Subject: CNC glass cutting table for jumbo sheets

Hello,

We equip flat-glass plants and need a CNC flatbed table that scores float glass before it goes to a separate breaking table. We expect to sell 30 a year. Sheets measure up to 3,300 x 9,000 mm and are 2 to 19 mm thick, and the whole sheet must be within reach of the wheel.

The head should travel at 160 m/min along the table and 150 m/min across it, pressing with up to 250 N. Cut lines should be true to 0.3 mm per metre. The table must move sheets in and out by itself, at 30 m/min with the heaviest one, and two people must be able to slide any sheet over the surface by hand.

The neighbouring tables have their surface 900 mm above the floor, and floors are out of level by up to 30 mm. The table's bay is 11.5 m long and 4.8 m wide; the desk stands outside it. Table and operator's desk together may weigh 6.5 t. Everything must travel in standard 6 m containers, with a door about 2.3 m wide, and be put together on site. Supply is 380 V, 50 Hz, on a five-pole 32 A socket, and air at 0.6 MPa.

The plants run two shifts, with splinters and glass dust everywhere. When a stop button is pressed, the moving parts must halt within 300 mm, and our own light barrier has to work through the same circuit. The operator stands at a separate desk, which must not tip when pushed with 200 N at the top.

The builder is a steel fabricator with a small machine shop. Its mill takes nothing longer than about 1.3 m, so it can't machine a welded frame.

Regards

**Design reasoning**

**What the heaviest sheet and the fastest move ask for**

The heaviest sheet weighs 3.3 x 9 x 0.019 x 2,500 = 1,410 kg. At a friction of 0.2 it drags with about 2.77 kN. Whatever crosses a 3.3 m sheet at 160 m/min will weigh near 180 kg, so it carries 180 x 2.667² / 2 = 640 J. These two cases size the conveyor, the drives and the end stops. The wheel's 250 N is small beside them, but it acts at mid-span.

**Moving the head, not the sheet**

A fixed bridge with the sheet passing under it needs at least 18 m, and the bay has 11.5 m. So the sheet lies still on a felt deck of 3,560 x 9,760 and a bridge runs over it.

The same deck must also carry sheets in and out. Driven rollers would cut the felt into dozens of cross strips, and the front edge of a 2 mm sheet would droop into every gap. Five lengthwise belts, 630 apart, leave six long felt strips. Lowered, the belts lie at least 1 below the felt; a 10 mm lift brings them 6.5 above it.

For sliding by hand the deck blows air. A 19 mm sheet presses with 470 Pa, and two blowers of 3 kPa feed the deck through hollow rails and bearers.

**A frame that fits a container**

Two 10 m halves would pass the door but not fit a 6 m container. Four welded modules, 5.1 m long and at most 2.1 m wide, do. They are made of S235 box section: legs of 80 x 100 x 5 and rails mostly of 80 x 100. Twenty-four fitted bolts in 13 mm holes, reamed through the levelled modules, join them. The 32 feet carry (5,900 + 1,400) x 9.81 / 32 = 2.2 kN each on average, even with the desk counted in, and adjust by 50 up or down.

**Straight rails without a large mill**

A welded frame is not straight enough for ball rails, and this builder can't mill it. Each side therefore gets nine steel seats, 1,080 long, which fit the mill. Rail and rack lie against the two sides of one milled rib. The seats are set to a laser line on the levelled frame and bedded in 3 mm of epoxy. The rack's teeth point down, so splinters fall out, and the guide blocks have wipers.

**Driving the bridge from both ends**

With one driven end, the peak force would act about 2 m from the bridge's middle: 3.42 kN x 1.95 m = 6.7 kN m, on guide blocks only 260 apart. Shared by both sides, that is still 13 kN a block at every start. So each end has its own 1.5 kW servo, 3:1 reducer and 25-tooth pinion.

- Bridge: 2 x 6 N m x 3 x 0.95 / 0.030 m = 1,140 N rated and 3,420 N peak, or 19 m/s² on 180 kg. Top speed needs 2,560 rpm.
- Carriage: 2.4 x 3 x 0.95 / 0.024 = 285 N rated and 855 N peak. Top speed needs 2,980 rpm.

The beam is a 6063 extrusion of 200 x 120 with two inner webs, 3,943 long. The wheel's 250 N lifts its middle by 250 x 3,943³ / (48 x 70,000 x 8.8 million) = 0.5 mm, which the wheel's stroke follows. Aluminium grows 1.3 mm more than the steel frame over 30 K, so the left end slides on dowels, 3 out and 2 in.

**Pressing and steering the wheel**

A screw-driven axis would have to know the glass height to a tenth. An air cylinder presses with a set force instead. The 250 N and up to 102 N for the return springs would take 352 / 491 = 0.72 MPa with 25 bore, more than the supply has. With 32 bore they take 352 / 804 = 0.44 MPa. The cylinder's 40 mm stroke reaches 2 mm glass and clears 19 mm glass by 22. Springs raise the wheel when air or power fails. A 100 W servo turns the wheel through a 2:1 belt with 0.6 N m. Even a skidding wheel, trailing by 1 mm, asks for no more than 250 N x 1 mm = 0.25 N m.

**Belts, and what lifts them**

The drag at the pulleys' 66.8 mm pitch radius is 185 N m. The worm gearbox is rated 210 N m, and the 2.2 kW motor gives 230 through it. The cross shaft is in three lengths, so that its keyways fit the mill.

Each belt slides on a 40 x 100 x 3 steel beam, held at four stations. The widest gap between stations is 3,367. Counted as a single span, the loaded beam sags about 3 mm there, and the belt stays clear of the felt. Eight cylinders of 100 bore lift the lot. Sheet and lift weigh about 19 kN. An inner station carries about 35 % of that, or 6.7 kN, and its two cylinders pull 8.6 kN.

A running belt can draw in the hand of whoever slides a sheet at the table's end. So each of the ten pulleys has a fixed guard of folded 3 mm steel, and an eleventh covers the drive shaft up to the gearbox. They are screwed to ribs on the end rails, and their tops lie 8 below the felt. The slot for each pulley ends 3 from the belt; at the far end, washers between guard and ribs must keep that gap when an idler moves out, and these aren't in the model yet.

**Thirty a year decides the processes**

Most of the table is sawn tube and laser-cut, folded and welded plate, which need no tools of their own. Bridge and head plates are milled from aluminium plate. The covers are vacuum formed in 3 mm ABS, with 3° of draft and trimmed edges. The deck is 22 mm MDF under 4 mm felt, with 2 mm between boards for swelling. Bought are rails, racks, reducers, servos, belts, bearings, cylinders, blowers and switchgear.

**Cables over ten metres**

Twelve lines run under the deck to the middle of the right side and reach the bridge through an energy chain. Six go on to the head through a second chain on the beam. Past the large chain's fixed end, three rollers on the legs carry its upper run in spans of 1,633.

**Putting it together on site**

1. Level and bolt the modules, then bed the seats and fit rails and racks.
2. Hang the lift while the frame is open. Its beams come in halves of 4.87 m and are welded on site.
3. Fit the drive shaft, boards and felt, and splice the belts.
4. Mount the end plates, raise the reducers into mesh, and slide in and dowel the beam.
5. Build the head, fit the guards, lay chains and cables, test the stops, and fit the covers.

In service, a reducer with its pinion leaves downward through a notch in the end plate. Jack screws at the far end tension the belts, with the guards off.

**Check against the brief**

- Sheet in reach: met. Between the limit switches the wheel covers 9,140 x 3,380, so the largest sheet must stop within 50 of its sensor and lie within 40 of the middle.
- Head speeds: met across the table, as 750 W still gives 2.4 N m at the 2,980 rpm needed. Not shown along it: the bridge servos need 2,560 rpm, and 1.5 kW gives 6 N m only up to 2,390. Their top speed, and their torque there, must be confirmed from the maker's curve before release.
- 250 N at the wheel: met. It needs 0.44 MPa at the cylinder, which leaves 0.16 MPa for losses in hoses and regulators.
- 0.3 mm per metre: to be tested. It rests on how well the seats are set.
- 30 m/min with the heaviest sheet: met at a friction of 0.2; the friction is to be tested. The motor gives 29.8 at 50 Hz and the inverter the rest. The gearbox has 14 % in hand, which is used up at a friction of 0.23; beyond that it must be a size larger.
- Sliding by hand: to be tested. Pressure is ample, but flow under a part-covered deck is unproven and has to be worked out from the blowers' curve.
- 900 mm height and 30 mm of floor error: met. The felt is drawn at 900, and the feet adjust by 50 either way.
- Bay: met, at 10.3 x 4.33 m of 11.5 x 4.8 over motor, stop buttons and covers.
- Mass: met by estimate, at 5.9 t of 6.5.
- Containers: met, with modules of 5.1 x 2.1 m for 6 m and a 2.3 m door, at the price of welding and bedding on site.
- Supply: met. 9.3 kW is about 18 A of the socket's 32 at a power factor of 0.8, and the cylinders are sized at 0.6 MPa.
- Splinters and two shifts: guarded against as above; life is to be tested.
- Stop within 300 mm: to be tested. Braking takes 2.667² / (2 x 19) = 0.19 m, and the circuit's delay must fit into the rest.
- Light barrier: met for one with two relay contacts. It joins the stop loop, and it is needed, as the bridge has no guard. Drive shaft and pulleys have fixed ones.
- Desk: an estimated 270 N on a 12 mm base with castors 492 apart; to be tested.
- Mill: met. Its longest piece is a shaft of 1,288, against about 1,300.

Two weak spots remain. The last 540 mm of felt can't be cut. And ahead of the first chain roller up to 2.5 m of chain has no support, since the bend runs there; it can sag only onto the run lying below. This stays open: the chain's permitted free span with twelve lines must be checked, and a chain made to glide on itself chosen if it is shorter.

design.py (build123d, millimetres) builds the pieces and their assembly, and ends with product, the parts list, where each made piece names the folder of its shop programs. Its other words: bodies: what moves as one, the first standing still; joins: how the copies of a body hold; joints: a tree, each at 0 in the pose drawn; after: joints that move first; holds_by: the pair that keeps a setting, or hand, or load; stops: copies that meet at the end of a range; couples: gears, screws, belts and cables; springs: their two ends; cables: drawn only; order: each copy with the way it comes from, and how far; show: about six seconds of the product at work; bends: pressed aside as the other moves; carries: the load of its use; yearly: how many are made in a year; spec: the ratings, loads, sizes and flows of such a product; drives: what moves each axis; tools: tool points with their payload; unit: two parts of one bought reducer or screw; tolerances: datums, sizes and fits that matter, by piece. Part 1 of 6:

FILE: design.py
"""CNC glass cutting table, 3700 x 10000: welded frame, felt deck with air cushion, five lifting belts, bridge and scoring head."""

import math
from collections import defaultdict
from contextlib import contextmanager
from functools import cache

from build123d import *


RIGHT, LEFT, BACK, FRONT, UP, DOWN = (1, 0, 0), (-1, 0, 0), (0, 1, 0), (0, -1, 0), (0, 0, 1), (0, 0, -1)
SIDES = (1, -1)
PITCH = {3: 0.5, 4: 0.7, 5: 0.8, 6: 1, 8: 1.25, 10: 1.5, 12: 1.75, 20: 2.5}
CLEAR = {3: 3.4, 4: 4.5, 5: 5.5, 6: 6.6, 8: 9, 10: 11, 12: 13.5}
COUNTERBORE, CLOSE_M8, LEAD_IN = {3: (6.5, 3.5), 5: (9.5, 5.5), 6: (11, 6.5)}, 8.4, 0.5
CAP_HEAD = {3: 5.5, 4: 7, 5: 8.5, 6: 10, 8: 13, 10: 16, 12: 18}
TOOL_WAY, RUBBER_SQUEEZE = 30, 0.3
WASHERS = {4: (4.3, 9, 0.8), 6: (6.4, 12, 1.6), 8: (8.4, 16, 1.6), 12: (13, 30, 6)}
LOW_HEAD_KEY = {4: 2.5, 5: 3, 6: 4}
ACROSS_FLATS = {4: 7, 6: 10, 8: 13, 10: 16, 12: 18, 20: 30}
LUG_T, LUG_TIP = 1, (19, 0, 3)  # ring lug of an earth wire, and where the wire enters it

# ---- Frame: four welded modules. x across, y from the drive end, z from the floor.
HALF_WIDTH, LENGTH, FELT_Z = 1850, 10000, 900
WALL, CAP = 5, 3  # tube walls and end caps
LEG_X, LEG_Y, LEG_Z, FOOT_PLATE = 80, 100, 142, 20
BAY = (LENGTH / 2 - LEG_Y) / 3
LEG_ROWS = [LEG_Y / 2 + k * BAY for k in range(4)]
RAIL_W, RAIL_H, LOW_RAIL_Z = 80, 100, 270
CROSS_LENGTH = HALF_WIDTH - 2 * LEG_X
END_RAIL_W, END_RAIL_H, END_RAIL_TOP = 120, 70, 703
RISER_W, RISER_TOP = 150, 850
SIDE_W, SIDE_H, SIDE_Z = 150, 100, 735
SIDE_FACE = HALF_WIDTH - LEG_X + SIDE_W
CROSS_BOLTS_Z, JOINT_BOLTS_Z, FITTED_D = (390, 570), (440, 620), 13  # DIN 609 bolts, in holes reamed through the levelled modules
AIR_PORT, AIR_FEED, AIR_HOLE = 50, 25, 4.2  # the modules' butt joints that this air passes get a bead of sealant
SHELF_Z, SHELF_T = 260, 12
FASCIA_T, FASCIA_LIP, FASCIA_DEPTH, FASCIA_BOTTOM = 4, 38, 48, 715
TRAY_W, TRAY_L, TRAY_Z, TRAY_LIPS, SHEET, MAT_T = 245, 1750, 255, (20, 55), 2, 2
TRAYS, TRAY_BRACKETS, TRAY_SCREW_X, BRACKET_H = 3, (300, 1300), 50, 20

# ---- Deck
FELT_T, BOARD_T, BOARD_L, DECK_START, DECK_HALF = 4, 22, 2440, 120, 1780
BEARER_W, BEARER_H, BEARER_WALL = 50, 120, 4
BEARER_TOP = FELT_Z - FELT_T - BOARD_T
CROSS_TOP = BEARER_TOP - BEARER_H
BELT_PITCH, BELT_GAP = 630, 46
BELTS_X = [k * BELT_PITCH for k in range(-2, 3)]
INNER_W = BELT_PITCH - BELT_GAP
OUTER_W = DECK_HALF - BELTS_X[-1] - BELT_GAP / 2
INNER_ROW, OUTER_ROW = 160, 130  # from a strip's middle to its bearers
STRIPS = [(BELT_PITCH / 2, INNER_ROW), (1.5 * BELT_PITCH, INNER_ROW), (DECK_HALF - OUTER_W / 2, OUTER_ROW)]
BEARERS_X = [x + s * row for x, row in STRIPS for s in (-1, 1)]
AIR_COUNT = 8
AIR_PITCH = BOARD_L / AIR_COUNT
BOARD_GAP, BOARD_SCREWS_Y = 2, [k * BOARD_L / 2 + y for k in range(4) for y in (60, 610, 1160)]  # room to swell between boards; screws along a bearer
BOARDS_Y = [DECK_START + k * BOARD_L for k in range(4)]
SLOT_X, SLOT_Y, SLOT_W, SLOT_L, SLOT_R = -205, 190, 44, 310, 8  # from the middle of its strip's front end
EDGE_W, EDGE_H = 60, FELT_Z - RISER_TOP
EDGE_L = (LENGTH - 2 * (DECK_START - EDGE_W)) / 3
BOSSES_Y = [(k - 4.5) * EDGE_L / 10 for k in range(10)]
EDGE_X, EDGE_SCREWS_Y = DECK_HALF + EDGE_W / 2, [LENGTH / 2 + k * EDGE_L + y for k in (-1, 0, 1) for y in BOSSES_Y]
BOSS_D, BOSS_H = 20, RISER_TOP - SIDE_Z - SIDE_H
BOARD_SCREW, EDGE_SCREW = 4, 5
END_SCREW_Y, END_BEVEL = 14, (40, 6)  # from the deck's end; length and depth of the lead-in for a thin sheet's drooping corner

# ---- Conveyor and belt lift
BELT_W, BELT_T, PULLEY_D, PULLEY_W, RIM_D, RIM_W = 40, 4.5, 127, 50, 136, 4  # T10 belt over its teeth; the root circle of 42 teeth
HUB_D, HUB_L = 60, 16
SHAFT_D, SHAFT_PLAY, SHAFT_Y = 35, 0.07, -20
SHAFT_Z = FELT_Z - 1 - BELT_T - PULLEY_D / 2
SHAFT_JOINTS, COUPLING_D, COUPLING_L = (-2040, -1060, 230, 1392), 60, 120  # ends and couplings; the left coupling, for lengths that fit the mill
KEY_W, KEY_H, KEY_SEAT, KEYWAY_TO = 10, 8, 5, 20.8  # DIN 6885 for a 35 shaft
KEY_LENGTHS, COUPLING_KEY = {"Shaft key": 36, "Coupling key": 56, "Gearbox key": 100}, 32
GEARBOX_X, GEARBOX_W, GEARBOX_H, WORM_OFFSET = -1975, 112, 86, 75
SHAFTS = dict(zip(("Left", "Middle", "Right"), zip(SHAFT_JOINTS, SHAFT_JOINTS[1:])))
KEYS = {GEARBOX_X: "Gearbox key", **{x: "Shaft key" for x in BELTS_X}, **{x + s * COUPLING_KEY: "Coupling key" for x in SHAFT_JOINTS[1:-1] for s in SIDES}}
PILLOW_H, PILLOW_BOLTS, PILLOW_BASE = 47.6, 127, 18  # UCP207
PILLOWS_X = [x + (100 if x else -100) for x in BELTS_X]
STAND_T, STAND_L, STAND_LEG_X = 8, 170, -36
TORQUE_T, TORQUE_SCREWS = 15, [(-35, 50), (35, 50)]
MOTOR_DROP, MOTOR_SHAFT, MOTOR_KEY_Z, MOTOR_KEY_L, WORM_RATIO = GEARBOX_H + 40, (28, 60), 32, 50, 20  # IEC 100
AXLE_D, AXLE_L, CHEEK_X, CHEEK_T, CHEEK_END, SLOT_END = 20, 104, 42, 15, 62, 42  # belt take-up
AXLE_END_D, AXLE_SEAT, AXLE_PLAY, IDLER_GRIP = 19.6, 13, 0.02, 0.02  # the bearings slide on the axle and are tight (N7) in the idler
IDLER_BORE, IDLER_BEARING_W, IDLER_LIP, CIRCLIP_D, CIRCLIP_GROOVE = 42, 12, 3, 44.5, 1.85  # 6004 and DIN 472
# Guards over pulleys and drive shaft: heights count from the end rail's top, to the guard's inside
GUARD_T, GUARD_H, GUARD_OUT, GUARD_IN, GUARD_L = 3, 186, 110, 57, BELT_PITCH - 2
GUARD_SLOT = (54, 41)  # width, and reach beyond the pulley's axis, which ends 3 from the belt
GUARD_RIB_T, GUARD_RIB_X, GUARD_SCREWS_Z = 12, 304, (40, 171)
SHAFT_GUARD, SHAFT_GUARD_RIBS = (-1915, -1576), (-1690, -1590)
LIFT_STROKE, LIFT_X, LIFT_REACH, LIFT_TOP, SLIDER_W, SLIDER_T = 10, 945, 120, 891, 25, 1
LIFT_BEAM_H, LIFT_BEAM_L, LIFT_WALL, LIFT_CROSS, LIFT_CROSS_L, LIFT_CROSS_WALL = 100, 4870, 3, 80, 2640, 6
LIFT_BORE, LIFT_BODY, LIFT_OPEN = 100, (240, 112, 76), 136  # the cylinders hang from their shelves and pull
LIFT_FOOT, LIFT_HEAD = [(-105, -32), (105, 32)], (-62, 62)
HANG_Z = LOW_RAIL_Z + RAIL_H / 2
FORK_Z = HANG_Z - LIFT_OPEN
FORK_SEAT = LIFT_TOP - LIFT_BEAM_H - FORK_Z
END_STATION = 750
STATIONS = [END_STATION, LEG_ROWS[2] - LIFT_REACH, LENGTH - LEG_ROWS[2] - LIFT_REACH, LENGTH - END_STATION]
SADDLE_HALF, SADDLE_H, SADDLE_LEG, SADDLE_SCREW = 88, 146, 18, 118
FORK_SCREWS_X = [x for x in BELTS_X if x] + [s * SADDLE_SCREW for s in SIDES]
FORK_W, FORK_T, FORK_WINDOW, FORK_FOOT, ROLLER_D, ROLLER_L, ROLLER_Z = 90, 15, 54, 22, 30, 53, 735
DRAG_T, DRAG_PLAY, DRAG_SCREWS = 8, 0.8, [(100, s * 18) for s in SIDES]  # guides on the air rail, from a belt's middle
FAN_X, FAN_Y, FAN_SHELF_X = 1500, 250, -190
FAN_FEET = [(FAN_SHELF_X + a * 80, FAN_Y + b * 115) for a in SIDES for b in SIDES]
FAN_FLANGE = [(a * 80, b * 25) for a in SIDES for b in SIDES]

# ---- Bridge guides: HGR25 rails and racks of 7.5 pitch, on milled seats that are bedded on the side rails
SEATS, SEAT_L, SEAT_H, SEAT_T, SEAT_RIB, SEAT_Z, GROUT_T = 9, 1080, 80, 10, 4, 795, 3
SEAT_FACE = SIDE_FACE + GROUT_T + SEAT_T
SEATS_Y = [LENGTH / 2 + (k - SEATS / 2) * SEAT_L for k in range(SEATS)]
SEAT_SCREWS = [(SEAT_L / 2 + s * a, b) for s in SIDES for a, b in ((420, -31), (420, 23), (120, 23))]
RAIL_PITCH, X_RAIL_Z = 60, 823
X_RAILS = [("Bridge rail", 3.5 * SEAT_L), ("Middle bridge rail", 2 * SEAT_L), ("Bridge rail", 3.5 * SEAT_L)]  # rails butt in the middle of a seat
X_TOOTH_PITCH, X_TEETH, X_RACK_W, X_RACK_BACK, X_PITCH_Z, X_RACK_SCREW = 7.5, 25, 24, 22, 775, 13  # teeth down, so that splinters fall out
X_MODULE = X_TOOTH_PITCH / math.pi
X_RACK_HOLES = range(RAIL_PITCH, SEAT_L, 2 * RAIL_PITCH)
STOP_Y, STOP_Z, STOP_L, STOP_H, STOP_T, STOP_FOOT_T, STOP_RIB_T = 80, 795, 130, 64, 20, 15, 8
STOP_X, STOP_SCREWS = HALF_WIDTH + 2 * STOP_FOOT_T, [(y, s * 20) for y in (-56, -26) for s in SIDES]
BUFFER_D, BUFFER_L, STRIKER_T, STRIKER_SCREW = 50, 63, 8, 18
BUFFER_X = SEAT_FACE + X_RACK_W + 2 + BUFFER_D / 2
# Rail width, height, counterbore, its depth, screw; block height, width, length, hole spacing across and along, thread, gap.
GUIDES = {25: (23, 22, 11, 9, 6, 40, 48, 84, 35, 35, 6, 5.5), 20: (20, 17.5, 9.5, 8.5, 5, 30, 44, 77.5, 32, 36, 5, 4.6), 15: (15, 10, 6, 4.5, 3, 16, 32, 42, 25, 20, 3, 4)}
BLOCK_THREAD_DEPTH = {25: 8, 20: 6, 15: 4}
RAIL_HOLE = {25: 7, 20: 6, 15: 3.5}  # screw holes of HGR25, HGR20 and MGN15 rails
SEAT_SHOULDERS = (X_PITCH_Z + X_RACK_BACK - SEAT_Z, X_RAIL_Z - GUIDES[25][0] / 2 - SEAT_Z)

# ---- Bridge: y from its middle, z from the felt
BRIDGE_AT, BRIDGE_TRAVEL = 1680, 9200
PLATE_X, PLATE_T = SEAT_FACE + 40, 15
COVER_X = PLATE_X + PLATE_T
PLATE_REACH = 276
PLATE_HALF = [(238, -203), (PLATE_REACH, -165), (PLATE_REACH, 44), (171, 231), (123, 260)]
STOP_REACH = PLATE_REACH + STRIKER_T + BUFFER_L + STOP_T / 2
BRIDGE_ENDS = (STOP_Y + STOP_REACH, STOP_Y + STOP_REACH + BRIDGE_TRAVEL)  # where the strikers touch the buffers
STOPS_Y = (STOP_Y, BRIDGE_ENDS[1] + STOP_REACH)
COVER_HALF = [(235, -208), (275, -168), (275, 45), (175, 235), (125, 265)]
PANEL_HALF = [(195, -100), (220, -75), (220, 40), (135, 192)]
COVER_DEPTH, COVER_BEVEL, PANEL_RISE, COVER_WALL, DRAFT = 153, 26, 25, 3, 3
COVER_SCREWS = [(-165, -138), (165, -138), (0, 212)]
RIM_GAP = 0.5  # a cover stands on its three standoffs, with its rim this far off the plate
COVER_NOTCH = (105, 150, 90)  # cable way: from y, to y, deep
BLOCK_Y, BLOCK_Z = 130, X_RAIL_Z - FELT_Z
PINION_Y, PINION_Z = -50, X_PITCH_Z - X_MODULE * X_TEETH / 2 - FELT_Z
REDUCER_PILOT, REDUCER_CIRCLE, REDUCER_SHAFT = 60, 70, 20  # size 80 planetary flange
PINION_GRIP, PINION_KEY_Z, PINION_KEY_L = 0.03, 16, 28  # the pinions are shrunk on
# Each reducer stands on a plate that slides in slots, 2 each way, to set the mesh
SETTING_T, SETTING_PLAY, SETTING_HOLE, PILOT_DEPTH, REDUCER_NOTCH = 8, 4, 42, 3.5, 84
X_SETTING_SCREWS, Y_SETTING_SCREWS = [(a * 58, b * 22) for a in SIDES for b in SIDES], [(a * 54, b * 26) for a in SIDES for b in SIDES]
X_MOTOR_OUT, X_MOTOR_UP = 90, 70
# Two switches on the left end plate: either one on a flag slows the bridge, both stop it, this far before the buffers
X_SENSORS, SENSOR_GAP, SENSOR_L, SENSOR_TAIL, X_OVERRUN = [(-135, -178), (135, -178)], 2, 65, 73, 30
FLAG_X, FLAG_L, FLAG_H, HOME_FLAG_Y, HOME_FLAG_L = 1930, 360, 80, 315, 150
FLAGS_Y = [end + s * (X_OVERRUN + X_SENSORS[1][0] - FLAG_L / 2) for end, s in zip(BRIDGE_ENDS, SIDES)]
CABLE_WINDOW = (24, 140, 147, 232)
BEAM_Y, BEAM_W, BEAM_H, BEAM_Z = -180, 200, 120, 50
BEAM_TOP = BEAM_Z + BEAM_H
BEAM_WEBS = (56, 130)  # from the beam's front
BEAM_PORTS = [(y, z) for y in BEAM_WEBS for z in (BEAM_Z + 12, BEAM_TOP - 12)]
BEAM_DOWELS, DOWEL_D, BUSH_D = [(12, 115), (188, 115)], 10, 12
BEAM_FLOAT, SHOULDER_L = 3, 20  # the beam's left end slides on its dowels, 3 out and 2 in
BEAM_ENDS = {1: PLATE_X, -1: BEAM_FLOAT - PLATE_X}
TOP_RAIL_Y, FRONT_RAIL_Z, Y_RAIL_L = 30, 72, 3820
BED_W, BED_SHOULDER = 20, 4
Y_MODULE, Y_TEETH, Y_RACK_TEETH, Y_RACK_W, Y_PITCH_Y, Y_RACK_SCREW = 1.5, 32, 400, 17, 161.5, 10
Y_RACK_L = Y_RACK_TEETH * math.pi * Y_MODULE
Y_RACK_HOLES = [(k + 0.5) * Y_RACK_L / 15 for k in range(15)]
Y_RACK_Y = Y_PITCH_Y - Y_MODULE + BED_W / 2
TROUGH_W, TROUGH_Z, TROUGH_H, TROUGH_L, TROUGH_T, TROUGH_SCREW_Z = 146, 142, 43, 1300, 3, 159
TROUGHS_X, TROUGH_HOLES = (-TROUGH_L, 0, TROUGH_L), (-450, 450)
TROUGH_SCREWS_X = [x + a for x in TROUGHS_X for a in TROUGH_HOLES]
Y_STOP, POST_L, POST_D, Y_BUFFER = (105, 208), 103, 25, 40
HEAD_AT, CARRIAGE_TRAVEL, HEAD_HALF = 578, 3500, 75
Y_SENSOR, Y_OVERRUN, DOG_L, DOG_T, DOG_SCREW = (-58, 70), 60, 80, 5, 25
DOGS_X = [Y_SENSOR[0] + s * (CARRIAGE_TRAVEL / 2 - Y_OVERRUN + DOG_L / 2) for s in SIDES]
DOG_SCREWS_X = [x + s * DOG_SCREW for x in DOGS_X for s in SIDES]
BRIDGE_EARTH = (-200, 60)

# ---- Energy chains: width, height, bend radius, fixed end, bend centre, moving end (along, up), and the height from which the links ride with the axis
LINK, CHAIN_SIDE, CHAIN_FLANGE, CHAIN_SCREW = 62.5, 9, 12, 36
X_CHAIN_X, Y_CHAIN_Y = 2028, 290
X_CHAIN = dict(w=120, h=55, r=110, fixed=4900, bend=870, end=(BRIDGE_AT + 10, 590), floor=TRAY_Z + SHEET + MAT_T, parting=318)
Y_CHAIN = dict(w=85, h=50, r=75, fixed=170, bend=-1297, end=(-HEAD_AT - HEAD_HALF, 412), floor=TROUGH_Z + TROUGH_T, parting=268)  # 37 links
CHAINS = {"Bridge": X_CHAIN, "Carriage": Y_CHAIN}
CHAIN_BRACKET_SCREWS = [(45, -178), (85, -178)]

# ---- Chain rollers: on the rear module's right legs, they carry the bridge chain's upper run beyond its fixed end. Places along an axle count from the leg's face
SUPPORTS_Y = [LENGTH - y for y in LEG_ROWS[1:]]
SUPPORT_Z, SUPPORT_D, SUPPORT_L, SUPPORT_OUT = 505, 60, 150, X_CHAIN_X - HALF_WIDTH  # all at one height, and centred under the chain
SUPPORT_TREAD, SUPPORT_RIM_D, SUPPORT_RIM_W = X_CHAIN["w"] + 10, 70, 4  # coned rims keep the chain in line
SUPPORT_SEAT, SUPPORT_GRIP, SUPPORT_END_PLAY = 14, 0.1, 0.8  # depth and grip of the seats for two sealed 6004-2RS
SUPPORT_SPAN = SUPPORT_L - 2 * (SUPPORT_SEAT - IDLER_BEARING_W)
STUB_D, STUB_BOSS_D, STUB_BOSS_L = 25, 50, 25
STUB_THREAD, STUB_THREAD_L, STUB_START, STUB_NECK = 20, 43, 5, 54  # the thread sets a roller 3 each way under the chain
STUB_SHOULDER = SUPPORT_OUT - SUPPORT_SPAN / 2
STUB_END = STUB_SHOULDER + SUPPORT_SPAN + SUPPORT_END_PLAY
STUB_SCREW, STUB_SCREW_DEPTH, STUB_WASHER = 8, 17, (8.4, 24, 2)

# ---- Head: x from its middle, y from the beam's front, z from the felt. Inside the cover
HEAD_PROFILE = [(-165, 60), (-165, 410), (-75, 508), (260, 490), (260, 60)]
HEAD_RADII = [25, 150, 110, 25, 25]
VENT_AT, VENT_HOLE = (15, 130, 497), 6
HEAD_BOTTOM, HEAD_BACK, HEAD_NOTCH, NOTCH_R, HEAD_BEVEL, TANK_HOLE = 120, 195, (-24, 216), 14, 14, 66
CARRIAGE_T, TOP_PLATE_Z, TOP_PLATE_HALF = 12, BEAM_TOP + 30, 80
FRONT_PLATE_Y, FRONT_PLATE_Z, FRONT_HALF = -30 - CARRIAGE_T, (42, 350), HEAD_HALF - COVER_WALL
Y_BLOCK_X, Y_PINION_Y, PINION_WAY = 40, Y_PITCH_Y - Y_MODULE * Y_TEETH / 2, 58
CORNER_SCREWS_X, CORNER_DOWELS_X, HEAD_SCREWS_Z, BACK_SCREWS_X = (-60, -20, 20, 60), (-40, 40), (150, 335), (-55, 45)
Z_STROKE, Z_RAIL_L, Z_RAIL_HOLES, Z_BLOCKS = 40, 140, (10, 50, 90, 130), (105, 148)
SLIDE_Y, SLIDE_T, SLIDE_HALF, SLIDE_Z = FRONT_PLATE_Y - 16, 8, 25, (76, 170)
TOOL_Y, HOUSING_DEPTH, HOUSING_TOP, HOUSING_LIP = -88, 44, 142, 3
HOUSING_SCREWS = [(s * 19.5, z) for s in SIDES for z in (86, 122)]
CAP_SCREWS = [(s * 19, TOOL_Y + t * 14) for s in SIDES for t in SIDES]
SPINDLE_D, BEARING_D, BEARING_W, NOSE_D, SPINDLE_Z, HOLDER_D, HOLDER_L = 12, 28, 8, 16, (52, 172), 6, 12  # 6001 bearings
OIL_WAY, UNION_THREAD, NUT_THREAD, SHOULDER_D, NOSE_THREAD, HOLDER_FLAT = 4.2, 8, 10, 23, (30, 1.5), 2.5
DECK_T, DECK_REAR, DECK_SCREWS_X, C_MOTOR_X, C_BELT_Z, C_TEETH = 10, 33, (-19, 0, 19), -45.5, 153, (20, 40)  # HTD 3M
CYLINDER_AT, CYLINDER_SCREWS_X, MOUNT_H = (45, -74), (26, 64), 20
ROD_OUT, JOINT_H, JOINT_THREAD = 50, 30, 9  # 32 bore: the drawn-in rod ends 50 from the shoulder, with 22 of thread
CYLINDER_Z = SLIDE_Z[1] + DECK_T + JOINT_H - JOINT_THREAD + ROD_OUT - MOUNT_H
CYLINDER_L, THROTTLE_PORT = 104, (0, 20, 12)
PORT_D, PORT_PITCH, PORT_DEPTH, THROTTLE_STUD = 9.73, 0.907, 8, 5  # G1/8, the cylinder's port
UP_SENSOR_AT, UP_SENSOR_SCREWS = (40, SLIDE_Z[1] + DECK_T / 2), (10, 18)
UP_SENSOR_GAP = 1  # close, as its target is aluminium
SPRING_D, SPRING_WIRE, SPRING_Y, SPRING_Z = 10, 0.9, -51.5, (SLIDE_Z[1] + DECK_T / 2, 297)
HEAD_EARTH = (60, 192)
WHEEL_D, WHEEL_T, WHEEL_BORE, WHEEL_Z, TRAIL = 4.1, 1.08, 1.4, 43, 1
TANK_Y, TANK_Z, TANK_CAP_D, TANK_SCREWS = -108, 310, 62, [(-12, 282), (12, 282)]
PCB_W, PCB_H, PCB_T, PCB_Z, PCB_POST = 100, 60, 1.6, 295, 8
PCB_HOLES = [(a * 45, b * 25) for a in SIDES for b in SIDES]
FINDER_X, FINDER_SCREWS_Z = 52, (100, 120)
REGULATOR_AT, VALVE_AT, VALVE_FEET = (-14, 70), (42, 70), 20
# Servo flange, pilot, bolt circle, hole, shaft, shaft length, body length, flange thickness, encoder diameter and length.
SERVOS = {"X": (130, 110, 145, 9, 22, 40, 165, 12, 70, 30), "Y": (80, 70, 90, 6.6, 19, 35, 100, 8, 70, 25), "C": (40, 30, 46, 4.5, 8, 25, 65, 5, 38, 20)}
Y_REDUCER_L, SUN_L, CLAMP_Z, CLAMP_OUT = 100, 72, -15, 6

# ---- Cabinet under the deck: from the middle of its floor. Inside
CABINET_AT, CABINET = (-1460, 570, 242), (300, 480, 490)
GEAR_X, MOUNT_T = CABINET[0] / 2 - 12, 4
MOUNT_EARTH, FRAME_EARTH, LID_EARTH = (120, 30), (-20, 115), (150, 45)
# Name, y, z of the middle, width, height, depth.
SWITCHGEAR = [("Bridge drive", -185, 370, 65, 160, 170), ("Bridge drive", -100, 370, 65, 160, 170), ("Carriage drive", -20, 370, 55, 160, 170), ("Swivel drive", 50, 370, 45, 160, 170),
              ("IO module", 120, 370, 60, 160, 170), ("Power supply", 192, 370, 55, 125, 115), ("Inverter", -178, 110, 85, 140, 140), ("Blower starter", -100, 110, 45, 90, 100),
              ("Fuse block", -40, 110, 60, 140, 80), ("Contactor", 20, 110, 45, 90, 100), ("Contactor", 72, 110, 45, 90, 100), ("Safety relay", 125, 110, 45, 100, 115),
              ("Terminal block", 188, 110, 60, 90, 60)]
MOUNT_SCREWS = [(a * 210, 245 + b * 20) for a in SIDES for b in SIDES]
LID_SCREWS = [(a * 225, 245 + b * 230) for a in SIDES for b in SIDES]
LID_FILTERS, FILTER_T, FILTER_HOLE = [(-150, 150), (-10, 150)], 20, 112
LOOM_X, LOOM_Z = 60, 250
COOLER_AT, COOLER_SCREWS = (-84, 390), [(a * 52.5, b * 52.5) for a in SIDES for b in SIDES]
DUCT_W, DUCT_L, DUCT_Y = 120, 1750, 5250
RECEIVER_X, AIR_PANEL_X = 1330, 1640
LIFT_SWITCH_AT = {s: (25, s * LIFT_BODY[1] / 2, -33) for s in SIDES}  # a seat on each thin wall of a lift cylinder, beside the lowered piston
LIFT_SWITCH_SIDES = (-1, -1, -1, 1)  # at each station, away from its cross rail
# Stop buttons on the table: on the left beside the drive end, and at both far corners
STOP_BOX, STOP_BOX_SCREWS, STOP_BOX_GLAND, STOP_BOX_PLATE, STOP_BOX_T = (72, 72, 60), [(s * 43, 0) for s in SIDES], 8, 120, 6
SIDE_STOP_AT, END_STOP_AT = (-1820, 700, SIDE_Z - STOP_BOX_PLATE / 2), (HALF_WIDTH - RISER_W / 2, LENGTH, 775)

# ---- Operator's console: x from its middle, y from its front. Built for a standing operator
CONSOLE_AT, CONSOLE_TURN = (-5550, 2900), 15
DESK_HALF, DESK_DEPTH, DESK_FLOOR, DESK_TOP, FLOOR_T = 750, 450, 80, 1550, 6
BOW_R, BOW_Z, BAND_X, PILLAR_X, PORTAL_OUT = 1750, 610, 660, 440, 35
LINTEL_Z, SILL_Z, KNEE_Y, NICHE_HALF, NICHE_Y = 990, 1100, 130, 290, 335
LEDGE_HALF, LEDGE_FRONT, LEDGE_H = 370, -130, 45
PANEL_Y, PANEL_LEAN, PANEL_L, NICHE_L = 76, 24.5, 488, 465
POCKET = (520, 370, 250, 180, 80)
TOUCH_PANEL = (-505, 350, 230, 150)
MONITOR_Z, MONITOR_LEAN = 1318, 15
BASE_T, BASE_DEPTH = 12, 620  # a heavy base that reaches out behind keeps it upright against 270 N at the top
CASTORS, BASE_BOLTS = [(s * 620, y) for y in (78, 570) for s in SIDES], [(s * 620, 422) for s in SIDES]
CLINCH_HOLE, CLINCH_H = 8.7, 4
DOOR, DOOR_Z, DOOR_EARTH, LOCK_X = (1060, 1260, 20), 805, (-460, -100), 465
HINGE_X, HINGE_OUT, HINGE_R, HINGES_Z = -538, 26, 6, (DOOR_Z - 450, DOOR_Z + 450)
HINGE_SCREWS, LEAF_SCREWS = [(-19, s * 16) for s in SIDES], [(27, s * 16) for s in SIDES]
COMPUTER, COMPUTER_Y, COMPUTER_FEET = (300, 160, 110), 230, 162
BUTTONS = [("Green button", -560, 205), ("Green button", -450, 205), ("Green button", -560, 100), ("Stop button", -450, 100), ("Green button", 350, 380), ("Green button", 350, 285),
           ("Red button", 350, 190), ("Stop button", 350, 85), ("Jog button", 540, 200), ("Jog button", 540, 80), ("Jog button", 480, 140), ("Jog button", 600, 140)]
BUTTON_HOLE, ISOLATOR_AT = 22.5, (290, 1250)
SILL_ENTRY, SILL_HOLE, CONSOLE_EARTH, PLUG_AT, PLUG_D = (200, 290), 35, (-270, 390), (-100, 900), 72
GLANDS, GLAND_THREAD = [(400, 330), (470, 330), (470, 270)], (25, 1.5)  # mains, power and control cable


# ---------------------------------------------------------------- features

def aim(at, way):
    """A place whose z points along way."""
    return Location(Plane(origin=at, z_dir=way))


def placed(at, x, z):
    return Location(Plane(origin=at, x_dir=x, z_dir=z))


def block(x0, x1, y0, y1, z0, z1, mode=Mode.ADD):
    with Locations(((x0 + x1) / 2, (y0 + y1) / 2, (z0 + z1) / 2)):
        Box(abs(x1 - x0), abs(y1 - y0), abs(z1 - z0), mode=mode)


def boss(points, way, d, length, mode=Mode.ADD):
    with Locations(*[aim(p, way) for p in points]):
        Cylinder(d / 2, length, align=(Align.CENTER, Align.CENTER, Align.MIN), mode=mode)


def drill(points, way, d, depth):
    boss(points, way, d, depth, Mode.SUBTRACT)


def tap(points, way, d, depth):
    """A blind thread, with its core hole three pitches deeper."""
    drill(points, way, d - PITCH[d], depth + 3 * PITCH[d])
    drill(points, way, d, depth)


def countersink(points, d, depth):
    """From above, for an ISO 10642 head."""
    with Locations(*points):
        CounterSinkHole(CLEAR[d] / 2, 1.12 * d, depth, 90)


def slots(points, d, play, depth):
    """Along y, upward from z = 0, for screws of size d."""
    for p in points:
        extrude(Pos(*p) * Rot(0, 0, 90) * oblong(CLEAR[d] + play, CLEAR[d]), depth, mode=Mode.SUBTRACT)


def rail_holes(length):
    count = math.ceil(length / RAIL_PITCH)
    return [length / 2 + (k - (count - 1) / 2) * RAIL_PITCH for k in range(count)]


def square(circle):
    """Four points on a bolt circle, on the diagonals."""
    return [(a * circle / 8 ** 0.5, b * circle / 8 ** 0.5) for a in SIDES for b in SIDES]


def both_halves(half):
    return half + [(-a, b) for a, b in half[::-1]]


def outline(points, radii=0):
    """A polygon with rounded corners."""
    radii = radii if isinstance(radii, list) else [radii] * len(points)
    clockwise = sum(a[0] * b[1] - a[1] * b[0] for a, b in zip(points, points[1:] + points[:1])) < 0
    with BuildSketch() as sketch:
        Polygon(*(points[::-1] if clockwise else points), align=None)
        for point, radius in zip(points, radii):
            if radius:
                fillet(sketch.vertices().sort_by_distance((*point, 0))[0], radius)
    return sketch.sketch


def turned(*profile):
    """Revolves (radius, z) points about z."""
    revolve(Plane.XZ * outline(list(profile)), Axis.Z)


def folded(points, t, r=None):
    """Section of a bent sheet: one face runs through the points, the metal lies on its left."""
    r = r or t
    line = [Vector(*p) for p in points]
    ways = [(b - a).normalized() for a, b in zip(line, line[1:])]
    pairs = list(zip(ways[:1] + ways, ways + ways[-1:]))
    far = [p + Vector(0, 0, t).cross(a + b) / (1 + a.dot(b)) for p, (a, b) in zip(line, pairs)]
    turns = [a.cross(b).Z for a, b in pairs]
    near_r = [0 if abs(k) < 1e-9 else r + t * (k > 0) for k in turns]
    far_r = [0 if abs(k) < 1e-9 else r + t * (k < 0) for k in turns]
    return outline(list(points) + [(p.X, p.Y) for p in far[::-1]], near_r + far_r[::-1])


def box_section(w, h, wall=WALL):
    """EN 10219 hollow section."""
    with BuildSketch() as sketch:
        RectangleRounded(w, h, 2 * wall)
        RectangleRounded(w - 2 * wall, h - 2 * wall, wall, mode=Mode.SUBTRACT)
    return sketch.sketch


def pad(w, h, r):
    with BuildSketch() as sketch:
        RectangleRounded(w, h, r)
    return sketch.sketch


def oblong(length, width):
    with BuildSketch() as sketch:
        SlotOverall(length, width)
    return sketch.sketch


def hexagon(flats):
    with BuildSketch() as sketch:
        RegularPolygon(flats / 2, 6, major_radius=False)
    return sketch.sketch


def ring(bore, outside, width, edge=0):
    with BuildPart() as part:
        turned((bore / 2, 0), (outside / 2, 0), (outside / 2, width), (bore / 2, width))
        if edge:
            chamfer(part.edges().filter_by(GeomType.CIRCLE), edge)
    return part.part


# ---------------------------------------------------------------- frame

def bolt_ways(points, way, hole, across, wall=WALL):
    """Through a tube: the bolt clamps the far wall alone, and its tool passes the near one."""
    drill(points, way, hole, across)
    drill(points, way, TOOL_WAY, wall)


def leg(top, inner=False, joint=0):
    """An inner leg meets its neighbour at -x; joint is the side, along y, of the next module."""
    with BuildPart() as part:
        extrude(box_section(LEG_X, LEG_Y), top - LEG_Z)
        if inner:
            bolt_ways([(LEG_X / 2, 0, z - LEG_Z) for z in CROSS_BOLTS_Z], LEFT, FITTED_D, LEG_X)
        if joint:
            bolt_ways([(0, -joint * LEG_Y / 2, z - LEG_Z) for z in JOINT_BOLTS_Z], (0, joint, 0), FITTED_D, LEG_Y)
    return part.part


def make_corner_leg():
    return leg(END_RAIL_TOP - END_RAIL_H)


def make_end_leg():
    return leg(END_RAIL_TOP - END_RAIL_H, inner=True)


def make_side_leg():
    return leg(SIDE_Z)


def make_side_joint_leg():
    return leg(SIDE_Z, joint=1)


def make_inner_leg():
    with BuildPart() as part:
        add(leg(CROSS_TOP - CAP, inner=True))
        drill([(LEG_X / 2, 0, CROSS_TOP - RAIL_H / 2 - LEG_Z)], LEFT, AIR_PORT, LEG_X)  # cushion air crosses to the next module
    return part.part


def make_right_joint_leg():
    return leg(CROSS_TOP - CAP, inner=True, joint=1)


def make_left_joint_leg():
    return leg(CROSS_TOP - CAP, inner=True, joint=-1)


def make_foot_plate():
    with BuildPart() as part:
        extrude(pad(LEG_X, LEG_Y, 2 * WALL), FOOT_PLATE)
        drill([(0, 0, FOOT_PLATE)], DOWN, 20, FOOT_PLATE)
    return part.part


def tube_cap(w, h):
    with BuildPart() as part:
        extrude(pad(w, h, 2 * WALL), CAP)
    return part.part


def make_leg_cap():
    return tube_cap(LEG_X, LEG_Y)


def make_end_rail_cap():
    return tube_cap(END_RAIL_W, END_RAIL_H)


def make_riser_cap():
    return tube_cap(RISER_W, END_RAIL_W)


def make_side_rail_cap():
    """Shuts what the riser leaves open of a side rail's end."""
    return tube_cap(SIDE_FACE - HALF_WIDTH, SIDE_H)


def make_cross_rail():
    with BuildPart() as part:
        extrude(Plane.YZ * box_section(RAIL_W, RAIL_H), CROSS_LENGTH / 2, both=True)
    return part.part


def make_air_rail():
    with BuildPart() as part:
        add(make_cross_rail())
        drill([(x - HALF_WIDTH / 2, 0, RAIL_H / 2) for x in BEARERS_X], DOWN, AIR_FEED, WALL)
        drill([(x + a - HALF_WIDTH / 2, b, RAIL_H / 2) for x in BELTS_X[2:] for a, b in DRAG_SCREWS], DOWN, 8, WALL)
    return part.part


def make_blower_rail():
    with BuildPart() as part:
        add(make_air_rail())
        x = FAN_X - HALF_WIDTH / 2
        drill([(x + s * 30, RAIL_W / 2, 0) for s in SIDES], FRONT, AIR_PORT, WALL)
        drill([(x + a, RAIL_W / 2, b) for a, b in FAN_FLANGE], FRONT, 5, WALL)
    return part.part


def make_long_rail():
    with BuildPart() as part:
        extrude(Plane.XZ * box_section(RAIL_W, RAIL_H), (BAY - LEG_Y) / 2, both=True)
    return part.part


def make_end_rail():
    with BuildPart() as part:
        extrude(Plane.YZ * box_section(END_RAIL_W, END_RAIL_H), (HALF_WIDTH - CAP) / 2, both=True)
    return part.part


def make_riser():
    with BuildPart() as part:
        extrude(box_section(RISER_W, END_RAIL_W), RISER_TOP - CAP - END_RAIL_TOP)
    return part.part


def side_rail(s):
    """Its front end lies at -y; s is the side of the table."""
    middle = (LENGTH / 2 + END_RAIL_W) / 2
    with BuildPart() as part:
        extrude(Plane.XZ * box_section(SIDE_W, SIDE_H), middle - END_RAIL_W, both=True)
        drill([(s * (EDGE_X - SIDE_FACE + SIDE_W / 2), y - middle, SIDE_H / 2) for y in EDGE_SCREWS_Y if y < LENGTH / 2], DOWN, EDGE_SCREW, WALL)
        drill([(s * SIDE_W / 2, y + a - middle, SEAT_Z + b - SIDE_Z - SIDE_H / 2) for y in SEATS_Y for a, b in SEAT_SCREWS if y + a < LENGTH / 2], (-s, 0, 0), 6, WALL)
    return part.part


def make_right_side_rail():
    return side_rail(1)


def make_left_side_rail():
    return side_rail(-1)


def make_rail_seat():
    """Rail and rack lie against the two sides of one rib. In lengths that fit the mill, in place of a seat milled on the frame"""
    with BuildPart() as part:
        block(0, SEAT_L, -SEAT_H / 2, SEAT_H / 2, 0, SEAT_T)
        block(0, SEAT_L, *SEAT_SHOULDERS, SEAT_T, SEAT_T + SEAT_RIB)
        drill([(x, X_RAIL_Z - SEAT_Z, 0) for x in rail_holes(SEAT_L)] + [(x, X_PITCH_Z + X_RACK_SCREW - SEAT_Z, 0) for x in X_RACK_HOLES], UP, 6, SEAT_T)
        drill([(*p, SEAT_T) for p in SEAT_SCREWS], DOWN, *COUNTERBORE[6])
        drill([(*p, SEAT_T) for p in SEAT_SCREWS], DOWN, CLEAR[6], SEAT_T)
    return part.part


def make_seat_grout():
    """Takes up the frame's bow: poured behind a seat once jack screws in its rail and rack threads have set it to a laser line"""
    with BuildPart() as part:
        block(0, SEAT_L, -SEAT_H / 2, SEAT_H / 2 - 2 * WALL, -GROUT_T, 0)
        drill([(*p, 0) for p in SEAT_SCREWS], DOWN, CLEAR[6], GROUT_T)
    return part.part


def stop_flange(front, rear, half, hole):
    """x along the table, from the middle of the stop's arm."""
    with BuildPart() as part:
        extrude(outline([(front, -half), (rear, -half), (rear, half), (front, half)], 6), STOP_FOOT_T)
        drill([(*p, 0) for p in STOP_SCREWS], UP, hole, STOP_FOOT_T)
    return part.part


def make_stop_plate():
    return stop_flange(-76, 18, 40, 10)


def make_stop_foot():
    return stop_flange(-70, 18, 38, CLEAR[10])


def make_stop_rib():
    with BuildPart() as part:
        extrude(outline([(0, 0), (35, 0), (8, -52), (0, -52)]), STOP_RIB_T / 2, both=True)
    return part.part


def make_end_stop():
    """x from its foot."""
    root, tip = STOP_H / 2, BUFFER_D / 2 + 1
    with BuildPart() as part:
        extrude(outline([(0, -root), (50, -root), (STOP_L, -tip), (STOP_L, tip), (50, root), (0, root)], [0, 5, 12, 12, 5, 0]), STOP_T / 2, both=True)
        drill([(BUFFER_X - STOP_X, 0, STOP_T / 2)], DOWN, 10, STOP_T)
    return part.part


def flag(length):
    with BuildPart() as part:
        extrude(Plane.XZ * folded([(0, -FLAG_H), (0, 0), (-60, 0)], CAP), length / 2, both=True)
    return part.part


def make_limit_flag():
    return flag(FLAG_L)


def make_home_flag():
    """Squares the bridge's right end to its left."""
    front = -HOME_FLAG_L / 2
    with BuildPart() as part:
        add(flag(HOME_FLAG_L))
        extrude(Plane.YZ * outline([(front, -16), (front, -FLAG_H), (front + 45, -FLAG_H)]), CAP, both=True, mode=Mode.SUBTRACT)
    return part.part


def make_stop_box_plate():
    with BuildPart() as part:
        extrude(pad(STOP_BOX_PLATE, STOP_BOX_PLATE, 4), STOP_BOX_T)
        drill([(*p, 0) for p in STOP_BOX_SCREWS], UP, 5, STOP_BOX_T)
    return part.part


def make_edge_spacer():
    return ring(CLEAR[EDGE_SCREW], BOSS_D, BOSS_H)


def make_deck_bearer():
    """Carries the boards and the cushion air."""
    with BuildPart() as part:
        extrude(Plane.XZ * box_section(BEARER_W, BEARER_H, BEARER_WALL), -2 * BOARD_L)
        drill([(0, (k + 0.5) * AIR_PITCH, BEARER_H / 2) for k in range(2 * AIR_COUNT)], DOWN, CLEAR[6], BEARER_WALL)
        drill([(0, y, BEARER_H / 2) for y in BOARD_SCREWS_Y], DOWN, BOARD_SCREW, BEARER_WALL)
        drill([(0, LEG_ROWS[2] - DECK_START, -BEARER_H / 2)], UP, AIR_FEED, BEARER_WALL)
    return part.part


def make_right_fascia():
    """Closes the bearers' ends and carries the end strips."""
    low, length = FASCIA_BOTTOM - BEARER_TOP, HALF_WIDTH - RISER_W
    with BuildPart() as part:
        extrude(Plane.YZ * folded([(0, low), (0, 0), (-FASCIA_DEPTH, 0), (-FASCIA_DEPTH, -FASCIA_LIP)], FASCIA_T), length)
        for a, b in zip([-BEARERS_X[0]] + BEARERS_X, BEARERS_X):
            extrude(Plane.XZ * Pos((a + b) / 2, -80) * pad(b - a - BEARER_W - 6, 100, 6), FASCIA_T, mode=Mode.SUBTRACT)
        drill([(x, -END_SCREW_Y, 0) for x in BEARERS_X], DOWN, BOARD_SCREW, FASCIA_T)
    return part.part


def make_left_fascia():
    with BuildPart() as part:
        add(make_right_fascia())
        mirror(about=Plane.YZ, mode=Mode.REPLACE)
    return part.part


def make_cylinder_shelf():
    """About the cylinder's axis; its +y end lies on a cross rail."""
    with BuildPart() as part:
        extrude(outline(both_halves([(130, -60), (130, LIFT_REACH + 20)]), 6), SHELF_T)
        drill([(x, y, 0) for x, y in LIFT_FOOT], UP, CLEAR[12], SHELF_T)
    return part.part


def make_blower_shelf():
    with BuildPart() as part:
        extrude(Pos(FAN_SHELF_X, 195) * pad(220, 390, 6), -SHELF_T)
        drill([(x, y, 0) for x, y in FAN_FEET], DOWN, 8, SHELF_T)
    return part.part


def make_cabinet_shelf():
    with BuildPart() as part:
        near = LEG_X - HALF_WIDTH - CABINET_AT[0]
        extrude(outline([(near, -130), (120, -130), (120, 130), (near, 130)], 6), -SHELF_T)
        drill([(-70, s * 100, 0) for s in SIDES], DOWN, 8, SHELF_T)
        drill([(*FRAME_EARTH, 0)], DOWN, 6, SHELF_T)
    return part.part


def make_air_panel():
    with BuildPart() as part:
        extrude(pad(240, 440, 6), WALL)
        drill([(s * 45, y, WALL) for s in SIDES for y in (90, -90)], DOWN, 5, WALL)
    return part.part


def make_cable_duct():
    with BuildPart() as part:
        extrude(Plane.XZ * folded([(-DUCT_W / 2, 25), (-DUCT_W / 2, 0), (DUCT_W / 2, 0), (DUCT_W / 2, 25)], SHEET), DUCT_L / 2, both=True)
    return part.part


def make_tray_bracket():
    with BuildPart() as part:
        block(0, TRAY_W - 15, -20, 20, -BRACKET_H, 0)
        drill([(TRAY_SCREW_X, 0, 0)], DOWN, 6, BRACKET_H)
    return part.part


def chain_foot(chain):
    """The two screws of a chain's fixed end: along, across."""
    return [(chain["fixed"] + 25, s * (chain["w"] / 2 - 6)) for s in SIDES]


def make_chain_tray():
    with BuildPart() as part:
        extrude(Plane.XZ * folded([(0, TRAY_LIPS[0]), (0, 0), (TRAY_W, 0), (TRAY_W, TRAY_LIPS[1])], SHEET), -TRAY_L)
        drill([(TRAY_SCREW_X, y, SHEET) for y in TRAY_BRACKETS], DOWN, CLEAR[6], SHEET)
        drill([(X_CHAIN_X - HALF_WIDTH + b, a % TRAY_L, SHEET) for a, b in chain_foot(X_CHAIN)], DOWN, CLEAR[4], SHEET)
    return part.part


def make_tray_mat():
    """Quietens the chain."""
    with BuildPart() as part:
        block(2.5 * SHEET, TRAY_W - 2.5 * SHEET, 0, TRAY_L, 0, MAT_T)
        drill([(TRAY_SCREW_X, y, 0) for y in TRAY_BRACKETS], UP, 14, MAT_T)
        drill([(X_CHAIN_X - HALF_WIDTH + b, a % TRAY_L, 0) for a, b in chain_foot(X_CHAIN)], UP, 6, MAT_T)
    return part.part


def make_roller_boss():
    return ring(STUB_THREAD, STUB_BOSS_D, STUB_BOSS_L)


def make_roller_axle():
    """Two 6004 bearings slide on between its shoulder and an end washer."""
    thread, r, seat = STUB_THREAD / 2, STUB_D / 2, (AXLE_D - AXLE_PLAY) / 2
    with BuildPart() as part:
        turned((0, STUB_START), (thread - 2, STUB_START), (thread, STUB_START + 2), (thread, STUB_NECK), (r, STUB_NECK), (r, STUB_SHOULDER), (seat, STUB_SHOULDER),
               (seat, STUB_END - 1), (seat - 1, STUB_END), (0, STUB_END))
        chamfer(part.edges().filter_by(GeomType.CIRCLE).group_by(SortBy.RADIUS)[-1], LEAD_IN)
        tap([(0, 0, STUB_END)], DOWN, STUB_SCREW, STUB_SCREW_DEPTH)
    return part.part


def make_chain_roller():
    end, seat, lip, rim = SUPPORT_L / 2, (IDLER_BORE - SUPPORT_GRIP) / 2, IDLER_BORE / 2 - IDLER_LIP, SUPPORT_RIM_D / 2
    half = [(lip, end - SUPPORT_SEAT), (seat, end - SUPPORT_SEAT), (seat, end - 1), (seat + 1, end), (rim - LEAD_IN, end), (rim, end - LEAD_IN), (rim, end - SUPPORT_RIM_W), (SUPPORT_D / 2, SUPPORT_TREAD / 2)]
    with BuildPart() as part:
        turned(*half, *[(r, -z) for r, z in half[::-1]])
    return part.part


# ---------------------------------------------------------------- deck

def deck_layer(width, row, thickness, length, slot=False, gap=0):
    """y from its front end."""
    with BuildPart() as part:
        with BuildSketch():
            with Locations((0, length / 2)):
                Rectangle(width, length - gap)
                with GridLocations(2 * row, AIR_PITCH, 2, round(length / AIR_PITCH)):
                    Circle(AIR_HOLE / 2, mode=Mode.SUBTRACT)
            if slot:
                with Locations((SLOT_X, SLOT_Y)):
                    RectangleRounded(SLOT_W, SLOT_L, SLOT_R, mode=Mode.SUBTRACT)
        extrude(amount=thickness)
    return part.part

def deck_board(width, row, length=BOARD_L, slot=False):
    with BuildPart() as part:
        add(deck_layer(width, row, BOARD_T, length, slot, BOARD_GAP))
        countersink([(s * row, y, BOARD_T) for s in SIDES for y in BOARD_SCREWS_Y if y < length], BOARD_SCREW, BOARD_T)
    return part.part


def make_inner_board():
    return deck_board(INNER_W, INNER_ROW)


def make_outer_board():
    return deck_board(OUTER_W, OUTER_ROW)


def make_slotted_board():
    """Half a sheet long, to fit the router"""
    return deck_board(INNER_W, INNER_ROW, BOARD_L / 2, slot=True)


def make_half_board():
    return deck_board(INNER_W, INNER_ROW, BOARD_L / 2)


def make_inner_felt():
    return deck_layer(INNER_W, INNER_ROW, FELT_T, LENGTH - 2 * DECK_START)


def make_outer_felt():
    return deck_layer(OUTER_W, OUTER_ROW, FELT_T, LENGTH - 2 * DECK_START)


def make_slotted_felt():
    return deck_layer(INNER_W, INNER_ROW, FELT_T, LENGTH - 2 * DECK_START, slot=True)


def make_sensor_shelf():
    """Under the deck's slot, for the sensor that sees a sheet arrive"""
    with BuildPart() as part:
        extrude(Pos(-25, 0) * pad(50, 60, 3), -CAP)
        drill([(-20, 0, 0)], DOWN, 12.5, CAP)
    return part.part


def make_side_strip():
    with BuildPart() as part:
        block(-EDGE_W / 2, EDGE_W / 2, -EDGE_L / 2, EDGE_L / 2, -EDGE_H, 0)
        countersink([(0, y, 0) for y in BOSSES_Y], EDGE_SCREW, EDGE_H)
    return part.part


END_STRIP_SECTION = [(0, 0), (END_BEVEL[0] - EDGE_W, 0), (-EDGE_W, -END_BEVEL[1]), (-EDGE_W, BEARER_TOP - FELT_Z), (0, BEARER_TOP - FELT_Z)]


def end_strip(width, row):
    with BuildPart() as part:
        extrude(Plane.YZ * outline(END_STRIP_SECTION), width / 2, both=True)
        countersink([(s * row, -END_SCREW_Y, 0) for s in SIDES], BOARD_SCREW, FELT_Z - BEARER_TOP)
    return part.part


def make_inner_end_strip():
    return end_strip(INNER_W, INNER_ROW)


def make_outer_end_strip():
    return end_strip(OUTER_W, OUTER_ROW)


# ---------------------------------------------------------------- conveyor and belt lift

def make_bearing_stand():
    height = SHAFT_Z - PILLOW_H - END_RAIL_TOP
    with BuildPart() as part:
        extrude(Plane.XZ * folded([(28, 0), (STAND_LEG_X, 0), (STAND_LEG_X, -height)], STAND_T, 10), STAND_L / 2, both=True)
        extrude(Plane.YZ * outline([(-STAND_L / 2, -55), (-STAND_L / 2, -height), (-20, -height)]), 50, both=True, mode=Mode.SUBTRACT)
        drill([(0, s * PILLOW_BOLTS / 2, 0) for s in SIDES], DOWN, CLEAR[12], STAND_T)
    return part.part


def make_torque_plate():
    with BuildPart() as part:
        reach = -HALF_WIDTH - GEARBOX_X
        extrude(outline([(-55, 28), (reach, 15), (reach, 98), (-55, 80)], 5), -TORQUE_T)
        drill([(x, y, 0) for x, y in TORQUE_SCREWS], DOWN, CLEAR[10], TORQUE_T)
    return part.part


def shaft_keys(which):
    start, end = SHAFTS[which]
    return [(x - (start + end) / 2, KEY_LENGTHS[name]) for x, name in sorted(KEYS.items()) if start < x < end]


def drive_shaft(which):
    """Bright bar, h9; x from its middle."""
    length = SHAFTS[which][1] - SHAFTS[which][0] - 2
    with BuildPart() as part:
        boss([(-length / 2, 0, 0)], RIGHT, SHAFT_D, length)
        for x, key_length in shaft_keys(which):
            extrude(Pos(x, 0, SHAFT_D / 2) * oblong(key_length, KEY_W), -KEY_SEAT, mode=Mode.SUBTRACT)
    return part.part


def make_left_shaft():
    return drive_shaft("Left")


def make_middle_shaft():
    return drive_shaft("Middle")


def make_right_shaft():
    return drive_shaft("Right")


PULLEY_RIM = [(RIM_D / 2, -PULLEY_W / 2), (RIM_D / 2, RIM_W - PULLEY_W / 2), (PULLEY_D / 2, RIM_W - PULLEY_W / 2),
              (PULLEY_D / 2, PULLEY_W / 2 - RIM_W), (RIM_D / 2, PULLEY_W / 2 - RIM_W), (RIM_D / 2, PULLEY_W / 2)]
HUB_BORE = SHAFT_D + SHAFT_PLAY  # the shaft is stock bar, so its play stands in the bore


def make_drive_pulley():
    """Drawn at its root circle, without the teeth"""
    top, r = PULLEY_W / 2 + HUB_L, HUB_BORE / 2
    with BuildPart() as part:
        turned((r, -PULLEY_W / 2), *PULLEY_RIM, (HUB_D / 2, PULLEY_W / 2), (HUB_D / 2, top - 1), (HUB_D / 2 - 1, top), (r, top))
        chamfer([e for e in part.edges().filter_by(GeomType.CIRCLE) if abs(e.radius - r) < 1e-6], 1)
        block(0, KEYWAY_TO, -KEY_W / 2, KEY_W / 2, -PULLEY_W / 2, top, Mode.SUBTRACT)
        drill([(0, HUB_D / 2, top - HUB_L / 2)], FRONT, 8, HUB_D / 2)
    return part.part


def make_coupling():
    with BuildPart() as part:
        add(Pos(0, 0, -COUPLING_L / 2) * ring(HUB_BORE, COUPLING_D, COUPLING_L, 1))
        block(0, KEYWAY_TO, -KEY_W / 2, KEY_W / 2, -COUPLING_L / 2, COUPLING_L / 2, Mode.SUBTRACT)
        drill([(0, COUPLING_D / 2, s * COUPLING_KEY) for s in SIDES], FRONT, 8, COUPLING_D / 2)
    return part.part


def make_idler():
    r, lip, w, half = (IDLER_BORE - IDLER_GRIP) / 2, IDLER_BORE / 2 - IDLER_LIP, IDLER_BEARING_W, PULLEY_W / 2
    with BuildPart() as part:
        turned((lip, -half), *PULLEY_RIM, (r + 1, half), (r, half - 1), (r, w + CIRCLIP_GROOVE), (CIRCLIP_D / 2, w + CIRCLIP_GROOVE), (CIRCLIP_D / 2, w), (r, w), (r, -w), (lip, -w))
    return part.part


def make_idler_axle():
    with BuildPart() as part:
        half = [(0, AXLE_L / 2), (AXLE_END_D / 2 - 1, AXLE_L / 2), (AXLE_END_D / 2, AXLE_L / 2 - 1), (AXLE_END_D / 2, AXLE_SEAT + 2), ((AXLE_D - AXLE_PLAY) / 2, AXLE_SEAT)]
        turned(*half, *[(r, -z) for r, z in half[::-1]])
        drill([(AXLE_D / 2, 0, s * CHEEK_X) for s in SIDES], LEFT, 8, AXLE_D)
    return part.part


def make_idler_spacer():
    return ring(AXLE_D + 0.25, 26, CHEEK_X - CHEEK_T / 2 - IDLER_BEARING_W - 0.2)


def make_idler_cheek():
    """x points away from the table; the jack screw draws the axle along the slot."""
    low = END_RAIL_TOP - SHAFT_Z
    with BuildPart() as part:
        extrude(outline([(-78, low), (-18, low), (CHEEK_END, -35), (CHEEK_END, 35), (-78, 35)], 5), CHEEK_T / 2, both=True)
        extrude(Pos(SLOT_END - 36, 0) * pad(72, AXLE_END_D + 0.4, 2), CHEEK_T, both=True, mode=Mode.SUBTRACT)
        extrude(Pos(SLOT_END - 6, 0) * pad(12, 38, 2), CHEEK_T, both=True, mode=Mode.SUBTRACT)  # room for the locknut's spanner
        drill([(CHEEK_END, 0, 0)], LEFT, CLOSE_M8, CHEEK_END - SLOT_END)
    return part.part


def guard_rib(notched):
    """Stands on the end rail; x points away from the table. The drive shaft enters through the notch."""
    with BuildPart() as part:
        extrude(outline([(1 - GUARD_IN, 0), (GUARD_OUT, 0), (GUARD_OUT, GUARD_H), (1 - GUARD_IN, GUARD_H)], 6), GUARD_RIB_T / 2, both=True)
        if notched:
            block(-8, GUARD_OUT + 1, 70, 156, -GUARD_RIB_T, GUARD_RIB_T, Mode.SUBTRACT)
        tap([(GUARD_OUT, z, 0) for z in GUARD_SCREWS_Z], LEFT, 6, 18)
    return part.part


def make_guard_rib():
    return guard_rib(True)


def make_guard_end():
    """Closes the outer end of a row of guards."""
    return guard_rib(False)


def guard_section():
    front, low, top = -GUARD_OUT - GUARD_T, -2 * GUARD_T, GUARD_H + GUARD_T
    return folded([(GUARD_IN, top), (front, top), (front, low), (-4, low)], GUARD_T)


def make_pulley_guard():
    """x from its belt, y from the table's end. Its slot is open to the rear, so that it slides on past the pulley."""
    width, reach = GUARD_SLOT
    with BuildPart() as part:
        extrude(Plane.YZ * guard_section(), GUARD_L / 2, both=True)
        block(-width / 2, width / 2, SHAFT_Y - reach, GUARD_IN + 1, GUARD_H - 1, GUARD_H + 2 * GUARD_T, Mode.SUBTRACT)
        drill([(s * GUARD_RIB_X, -GUARD_OUT - GUARD_T, z) for s in SIDES for z in GUARD_SCREWS_Z], BACK, CLEAR[6], GUARD_T)
    return part.part


def make_shaft_guard():
    """Reaches to the gearbox, over the motor's flange; x from the table's middle."""
    start, end = SHAFT_GUARD
    with BuildPart() as part:
        extrude(Plane.YZ.offset(start) * guard_section(), end - start)
        block(start - 1, GEARBOX_X + 107, -GUARD_OUT - 2 * GUARD_T, 0, -3 * GUARD_T, 19, Mode.SUBTRACT)
        drill([(x, -GUARD_OUT - GUARD_T, z) for x in SHAFT_GUARD_RIBS for z in GUARD_SCREWS_Z], BACK, CLEAR[6], GUARD_T)
    return part.part


def make_lift_beam():
    with BuildPart() as part:
        extrude(Plane.XZ * box_section(BELT_W, LIFT_BEAM_H, LIFT_WALL), LIFT_BEAM_L)
    return part.part


def make_lift_cross_beam():
    with BuildPart() as part:
        extrude(Plane.YZ * box_section(LIFT_CROSS, LIFT_CROSS, LIFT_CROSS_WALL), LIFT_CROSS_L / 2, both=True)
        bolt_ways([(s * LIFT_X + a, 0, -LIFT_CROSS / 2) for s in SIDES for a in LIFT_HEAD], UP, CLEAR[12], LIFT_CROSS, LIFT_CROSS_WALL)
        drill([(x, 0, LIFT_CROSS / 2) for x in FORK_SCREWS_X], DOWN, 6, LIFT_CROSS_WALL)
    return part.part
